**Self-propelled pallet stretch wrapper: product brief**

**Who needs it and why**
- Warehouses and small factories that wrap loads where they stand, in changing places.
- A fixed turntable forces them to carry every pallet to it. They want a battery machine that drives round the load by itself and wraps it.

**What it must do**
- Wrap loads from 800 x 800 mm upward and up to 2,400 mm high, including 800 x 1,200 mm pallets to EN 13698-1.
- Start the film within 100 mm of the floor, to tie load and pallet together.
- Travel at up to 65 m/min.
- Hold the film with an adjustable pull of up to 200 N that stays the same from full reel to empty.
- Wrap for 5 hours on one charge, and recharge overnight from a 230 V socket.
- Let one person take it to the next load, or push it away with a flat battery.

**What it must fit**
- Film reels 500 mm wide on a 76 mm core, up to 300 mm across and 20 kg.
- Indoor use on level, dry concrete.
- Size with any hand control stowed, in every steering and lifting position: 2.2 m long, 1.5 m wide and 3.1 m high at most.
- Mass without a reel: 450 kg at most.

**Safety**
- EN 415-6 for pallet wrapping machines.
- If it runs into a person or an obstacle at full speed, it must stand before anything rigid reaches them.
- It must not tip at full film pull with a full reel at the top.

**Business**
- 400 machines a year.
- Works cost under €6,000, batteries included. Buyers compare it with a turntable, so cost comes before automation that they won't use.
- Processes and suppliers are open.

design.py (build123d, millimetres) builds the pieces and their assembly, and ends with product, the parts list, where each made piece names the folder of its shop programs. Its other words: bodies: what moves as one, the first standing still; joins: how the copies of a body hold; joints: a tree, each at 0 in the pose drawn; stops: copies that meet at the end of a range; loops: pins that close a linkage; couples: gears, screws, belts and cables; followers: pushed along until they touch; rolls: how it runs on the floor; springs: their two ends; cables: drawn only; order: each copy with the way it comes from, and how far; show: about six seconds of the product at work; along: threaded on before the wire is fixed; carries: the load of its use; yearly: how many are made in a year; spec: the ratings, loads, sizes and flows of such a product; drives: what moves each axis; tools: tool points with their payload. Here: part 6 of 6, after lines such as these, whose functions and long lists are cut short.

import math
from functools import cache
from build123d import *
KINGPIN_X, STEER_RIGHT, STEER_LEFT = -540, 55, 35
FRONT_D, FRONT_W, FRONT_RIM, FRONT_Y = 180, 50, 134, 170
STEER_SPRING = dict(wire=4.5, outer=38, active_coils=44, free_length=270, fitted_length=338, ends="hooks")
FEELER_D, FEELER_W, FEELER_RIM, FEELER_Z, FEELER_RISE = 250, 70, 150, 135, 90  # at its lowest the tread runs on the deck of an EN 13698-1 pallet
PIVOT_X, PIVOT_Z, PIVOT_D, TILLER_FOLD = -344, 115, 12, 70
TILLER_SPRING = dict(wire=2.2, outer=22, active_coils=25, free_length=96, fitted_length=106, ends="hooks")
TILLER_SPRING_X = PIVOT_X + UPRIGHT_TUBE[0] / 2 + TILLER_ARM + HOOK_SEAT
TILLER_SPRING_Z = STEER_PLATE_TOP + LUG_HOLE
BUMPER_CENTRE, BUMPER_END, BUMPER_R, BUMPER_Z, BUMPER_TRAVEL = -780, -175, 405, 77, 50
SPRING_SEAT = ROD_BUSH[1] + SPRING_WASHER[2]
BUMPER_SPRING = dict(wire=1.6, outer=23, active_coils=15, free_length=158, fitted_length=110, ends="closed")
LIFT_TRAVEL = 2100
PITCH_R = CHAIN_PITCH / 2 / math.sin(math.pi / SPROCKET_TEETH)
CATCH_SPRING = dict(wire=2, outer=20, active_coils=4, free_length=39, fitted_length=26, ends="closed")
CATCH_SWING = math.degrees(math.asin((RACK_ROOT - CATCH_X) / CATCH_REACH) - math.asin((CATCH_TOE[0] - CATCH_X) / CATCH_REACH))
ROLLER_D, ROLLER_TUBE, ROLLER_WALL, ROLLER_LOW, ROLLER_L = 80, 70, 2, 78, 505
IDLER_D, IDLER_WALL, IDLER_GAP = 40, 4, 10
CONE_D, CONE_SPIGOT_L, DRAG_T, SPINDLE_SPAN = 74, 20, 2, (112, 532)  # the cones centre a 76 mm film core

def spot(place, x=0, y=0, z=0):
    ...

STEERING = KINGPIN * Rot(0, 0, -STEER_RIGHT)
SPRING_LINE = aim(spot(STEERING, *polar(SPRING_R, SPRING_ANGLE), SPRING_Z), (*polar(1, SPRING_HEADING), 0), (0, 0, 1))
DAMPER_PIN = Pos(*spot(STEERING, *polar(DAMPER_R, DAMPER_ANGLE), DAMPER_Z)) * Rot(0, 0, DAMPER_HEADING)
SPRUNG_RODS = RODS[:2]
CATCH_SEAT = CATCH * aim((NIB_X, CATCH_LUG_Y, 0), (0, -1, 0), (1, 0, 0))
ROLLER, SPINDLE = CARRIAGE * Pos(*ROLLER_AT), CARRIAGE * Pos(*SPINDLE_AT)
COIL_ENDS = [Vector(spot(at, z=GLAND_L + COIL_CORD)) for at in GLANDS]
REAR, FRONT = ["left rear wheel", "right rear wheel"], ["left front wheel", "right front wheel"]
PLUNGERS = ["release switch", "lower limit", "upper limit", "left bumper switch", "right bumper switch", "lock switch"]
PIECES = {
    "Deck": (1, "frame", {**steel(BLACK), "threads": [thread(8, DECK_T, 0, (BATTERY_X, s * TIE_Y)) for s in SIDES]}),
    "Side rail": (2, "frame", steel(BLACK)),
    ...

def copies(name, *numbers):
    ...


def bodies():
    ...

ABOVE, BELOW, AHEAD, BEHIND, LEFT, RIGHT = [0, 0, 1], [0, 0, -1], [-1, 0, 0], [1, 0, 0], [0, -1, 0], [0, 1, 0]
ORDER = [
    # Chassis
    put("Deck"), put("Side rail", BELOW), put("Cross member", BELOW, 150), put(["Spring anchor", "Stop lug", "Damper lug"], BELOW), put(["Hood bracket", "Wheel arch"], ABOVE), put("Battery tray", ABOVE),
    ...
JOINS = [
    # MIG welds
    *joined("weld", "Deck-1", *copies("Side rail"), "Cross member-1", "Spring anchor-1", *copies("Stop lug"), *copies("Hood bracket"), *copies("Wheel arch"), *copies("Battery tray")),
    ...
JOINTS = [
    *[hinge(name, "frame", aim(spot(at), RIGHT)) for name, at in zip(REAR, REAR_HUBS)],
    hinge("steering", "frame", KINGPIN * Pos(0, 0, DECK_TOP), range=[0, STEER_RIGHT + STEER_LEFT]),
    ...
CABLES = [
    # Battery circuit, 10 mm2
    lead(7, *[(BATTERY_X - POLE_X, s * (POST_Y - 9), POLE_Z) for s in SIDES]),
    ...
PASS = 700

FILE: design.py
FILM_RUN = {name: round(math.degrees(2 * PASS / d)) for name, d in {"reel spindle": 220, "entry idler": -IDLER_D, "brake roller": ROLLER_D, "exit idler": -IDLER_D, "feeler wheel": -FEELER_D, **dict.fromkeys(FRONT, -FRONT_D)}.items()}

product = {
    "name": "Self-propelled pallet stretch wrapper robot",
    "yearly": 400,
    "pieces": {name: what if "bought" in what else {"folder": name.lower().replace(" ", "_"), **what} for name, (_, _, what) in PIECES.items()},
    "bodies": bodies(),
    "joins": JOINS,
    "joints": JOINTS,
    "stops": [
        {"joint": "steering", "at": 0, "between": ["Steering post-1", "Steering stop-1"]},
        {"joint": "steering", "at": STEER_RIGHT + STEER_LEFT, "between": ["Steering post-1", "Steering stop-2"]},
        {"joint": "tiller", "at": 0, "between": ["Tiller upright-1", "Tiller buffer-1"]},
        {"joint": "tiller", "at": TILLER_FOLD, "between": ["Tiller upright-1", "Stop bar-1"]},
        {"joint": "feeler height", "at": 0, "between": ["Axle washer-4", "Feeler clamp-1"]},
        {"joint": "feeler height", "at": FEELER_RISE, "between": ["Feeler stem-1", "Feeler clamp-1"]},
        {"joint": "bumper", "at": 0, "between": ["Slider sleeve-1", "Bumper bracket-1"]},
        {"joint": "bumper", "at": BUMPER_TRAVEL, "between": ["Slider sleeve-2", "Bumper bracket-1"]},
        {"joint": "lift", "at": 0, "between": ["Trolley-1", "Lift buffer-1"]},
        {"joint": "lift", "at": LIFT_TRAVEL, "between": ["Trolley-1", "Lift buffer-3"]},
        {"joint": "chain catch", "at": 0, "between": ["Catch lever-1", "Catch stop screw-1"]},
        {"joint": "chain catch", "at": CATCH_SWING, "between": ["Catch lever-1", "Catch rack-1"]},
    ],
    "loops": [{"between": ["damper rod", "steering"], "at": spot(DAMPER_PIN), "axis": ABOVE}],
    "couples": [
        # The sprocket draws the chain, and the carriage hangs on it by the two connecting links that close it, whose lugs are bolted to the catch lever
        {"follows": "lift shaft", "drive": "lift", "ratio": math.degrees(1 / PITCH_R), "between": ["Drive sprocket-1", "Chain attachment link-1"], "belt": "Lift chain-1"},
        {"follows": "top sprocket", "drive": "lift shaft", "between": ["Top sprocket-1", "Drive sprocket-1"], "belt": "Lift chain-1"},
    ],
    "followers": [
        {"joint": name, "between": [plunger, cam], "toward": 1}
        for name, plunger, cam in zip(PLUNGERS, copies("Switch plunger"), ("Brake release handle-1", "Trolley-1", "Trolley-1", *copies("Bumper cam"), "Corner cam-1"))
    ],
    "springs": [
        {"copy": "Steering spring-1", "from": ["steering", spot(SPRING_LINE)], "to": ["frame", spot(SPRING_LINE, z=STEER_SPRING["fitted_length"])]},
        {"copy": "Tiller spring-1", "from": ["tiller", spot(STEERING, TILLER_SPRING_X, 0, TILLER_SPRING_Z)], "to": ["steering", spot(STEERING, TILLER_SPRING_X + TILLER_SPRING["fitted_length"], 0, TILLER_SPRING_Z)]},
        {"copy": "Catch spring-1", "from": ["carriage", spot(CATCH_SEAT)], "to": ["chain catch", spot(CATCH_SEAT, z=CATCH_SPRING["fitted_length"])]},
        {"copy": "Coiled cable-1", "from": ["frame", list(COIL_ENDS[0])], "to": ["carriage", list(COIL_ENDS[1])]},  # a cable that stretches like a spring
        *[{"copy": copy, "from": ["bumper", spot(at, z=SPRING_SEAT)], "to": ["frame", spot(at, z=SPRING_SEAT + BUMPER_SPRING["fitted_length"])]} for copy, at in zip(copies("Bumper spring"), SPRUNG_RODS)],
    ],
    "rolls": {"along": AHEAD, "wheels": [[name, tyre] for name, tyre in zip(REAR, copies("Rear tyre"))]},
    "drives": [
        *[{"joint": name, "by": ["Transaxle-1", shaft], "rated": 19, "peak": 38, "speed": 540, "brake": True} for name, shaft in zip(REAR, copies("Half shaft"))],
        {"joint": "lift", "by": ["Lift gearmotor-1", "Lift output shaft-1"], "rated": 750, "peak": 1400, "speed": 85, "brake": True},
    ],
    "tools": [{"on": "Spindle tube-1", "at": spot(SPINDLE, z=sum(SPINDLE_SPAN) / 2), "payload_kg": 20}],
    "carries": [{"on": ["Lower cone-1"], "newtons": 200}],
    # Supply rails
    #   24 V power: two 12 V 110 Ah batteries in series, 50 A fuse, isolator, main contactor, 10 mm2; 30 A with both motors at their rating, 60 A for a second.
    #   Branches, each fused where its section drops: charger, 15 A, and lift controller on 20 A and 2.5 mm2.
    #   24 V control: 5 A fuse, terminal strip, panel loom, key switch, control board; 2 A, and 2.1 A more from the strip while the front brakes grip.
    #   5 V logic: regulator on the control board; 30 mA.
    # Loads and their drivers
    #   Traction motor, 21 A, 42 A at peak: traction controller, motor cable through the deck. It gathers speed at 0.3 m/s2 and sheds it at 1.5 m/s2.
    #     The board holds the outer wheel to the set speed by the steering sensor (65 m/min straight ahead, 47 in a corner of 32 degrees),
    #     and takes off up to a tenth as the carriage climbs, by the lift's running time.
    #     The lock switch opens the controller's full-speed input: past 44 degrees of steering it runs at 20 m/min.
    #   Traction brake, 0.5 A: the controller's brake output, motor cable. Its plus comes from the contactor coil's chain by the controller's logic lead,
    #     so that any stop cuts it directly and it grips within 40 ms.
    #   Front brakes, two 12 V coils in series, 2.1 A: the brake timer switches their minus for 1 s whenever that chain opens; front brake lead.
    #     With all four wheels braked the robot stands within the bumper's give; afterwards the front wheels are free, to steer, back off or push.
    #   Lift motor, 8 A, 16 A at peak: lift controller, lift motor cable. Both controllers take speed and direction from the board.
    #     The carriage's safety edge opens the controller's downward inhibit: junction box, coiled cable, second channel of the edge relay.
    #   Film brake, 0.8 A: PWM stage Q1 with a shunt on the board; loom, mast lead, coiled cable, junction box. It slips only while a load is wrapped, and sheds 50 W in the mean.
    #   Contactor coil, 0.4 A: Q2, in series with the NC contacts of the emergency stop and of both bumper switches, which their cams force open,
    #     and with the edge relay's first channel, for the bumper's contact strip; each cuts both drives and lets the brake fall in.
    #     The second contact of the tiller's reverse button bridges bumper switches and strip while it is held, and the board then lets the robot creep backward only.
    #     The release switch lies in the same chain, outside that bridge, and is shut only while the brake's handle is home: a released robot can't be driven.
    #   Sounder: Q3; loom and sounder lead.
    # Inputs of the board
    #   Steering sensor: likewise, to an analogue input. A corner is a swing of 4 degrees inward from the last low point, wherever that lay.
    #   The contactor's mirror contact, which must be shut before each start, and the NO contacts of bumper switches and edge relay: likewise.
    #     The mirror contact takes its plus through the front brakes' coils, so a broken coil or lead bars the start.
    #     That end of the coils also has an input of its own: if it loses its 24 V while the contactor is closed, the board opens Q2.
    #   Potentiometers, buttons and selector: panel leads.
    "cables": CABLES,
    "order": ORDER,
    "show": [
        {"move": {"steering": STEER_RIGHT, "tiller": 45}, "seconds": 1},
        {"move": {"tiller": 0, "key switch": -90}, "seconds": 0.7},
        {"move": {"roll": PASS, "lift": LIFT_TRAVEL, **FILM_RUN}, "seconds": 2.5, "steady": True},
        {"move": {"roll": 2 * PASS, "lift": 0, **{name: 2 * turn for name, turn in FILM_RUN.items()}}, "seconds": 2.5, "steady": True},
        {"move": {"steering": 0}, "seconds": 0.8},
    ],
    "spec": {
        "grams": 330000,
        "volts": 24,
        "watts": 400,  # the mean over a wrap at 65 m/min with 180 N of film pull: traction 280, lift 70, brakes and controls 45
        "run_hours": 5,
        "work": [{"drive": "lift", "by": "motor", "out": "lift", "travel": LIFT_TRAVEL, "newtons": 200, "rated": 750}],
    },
}
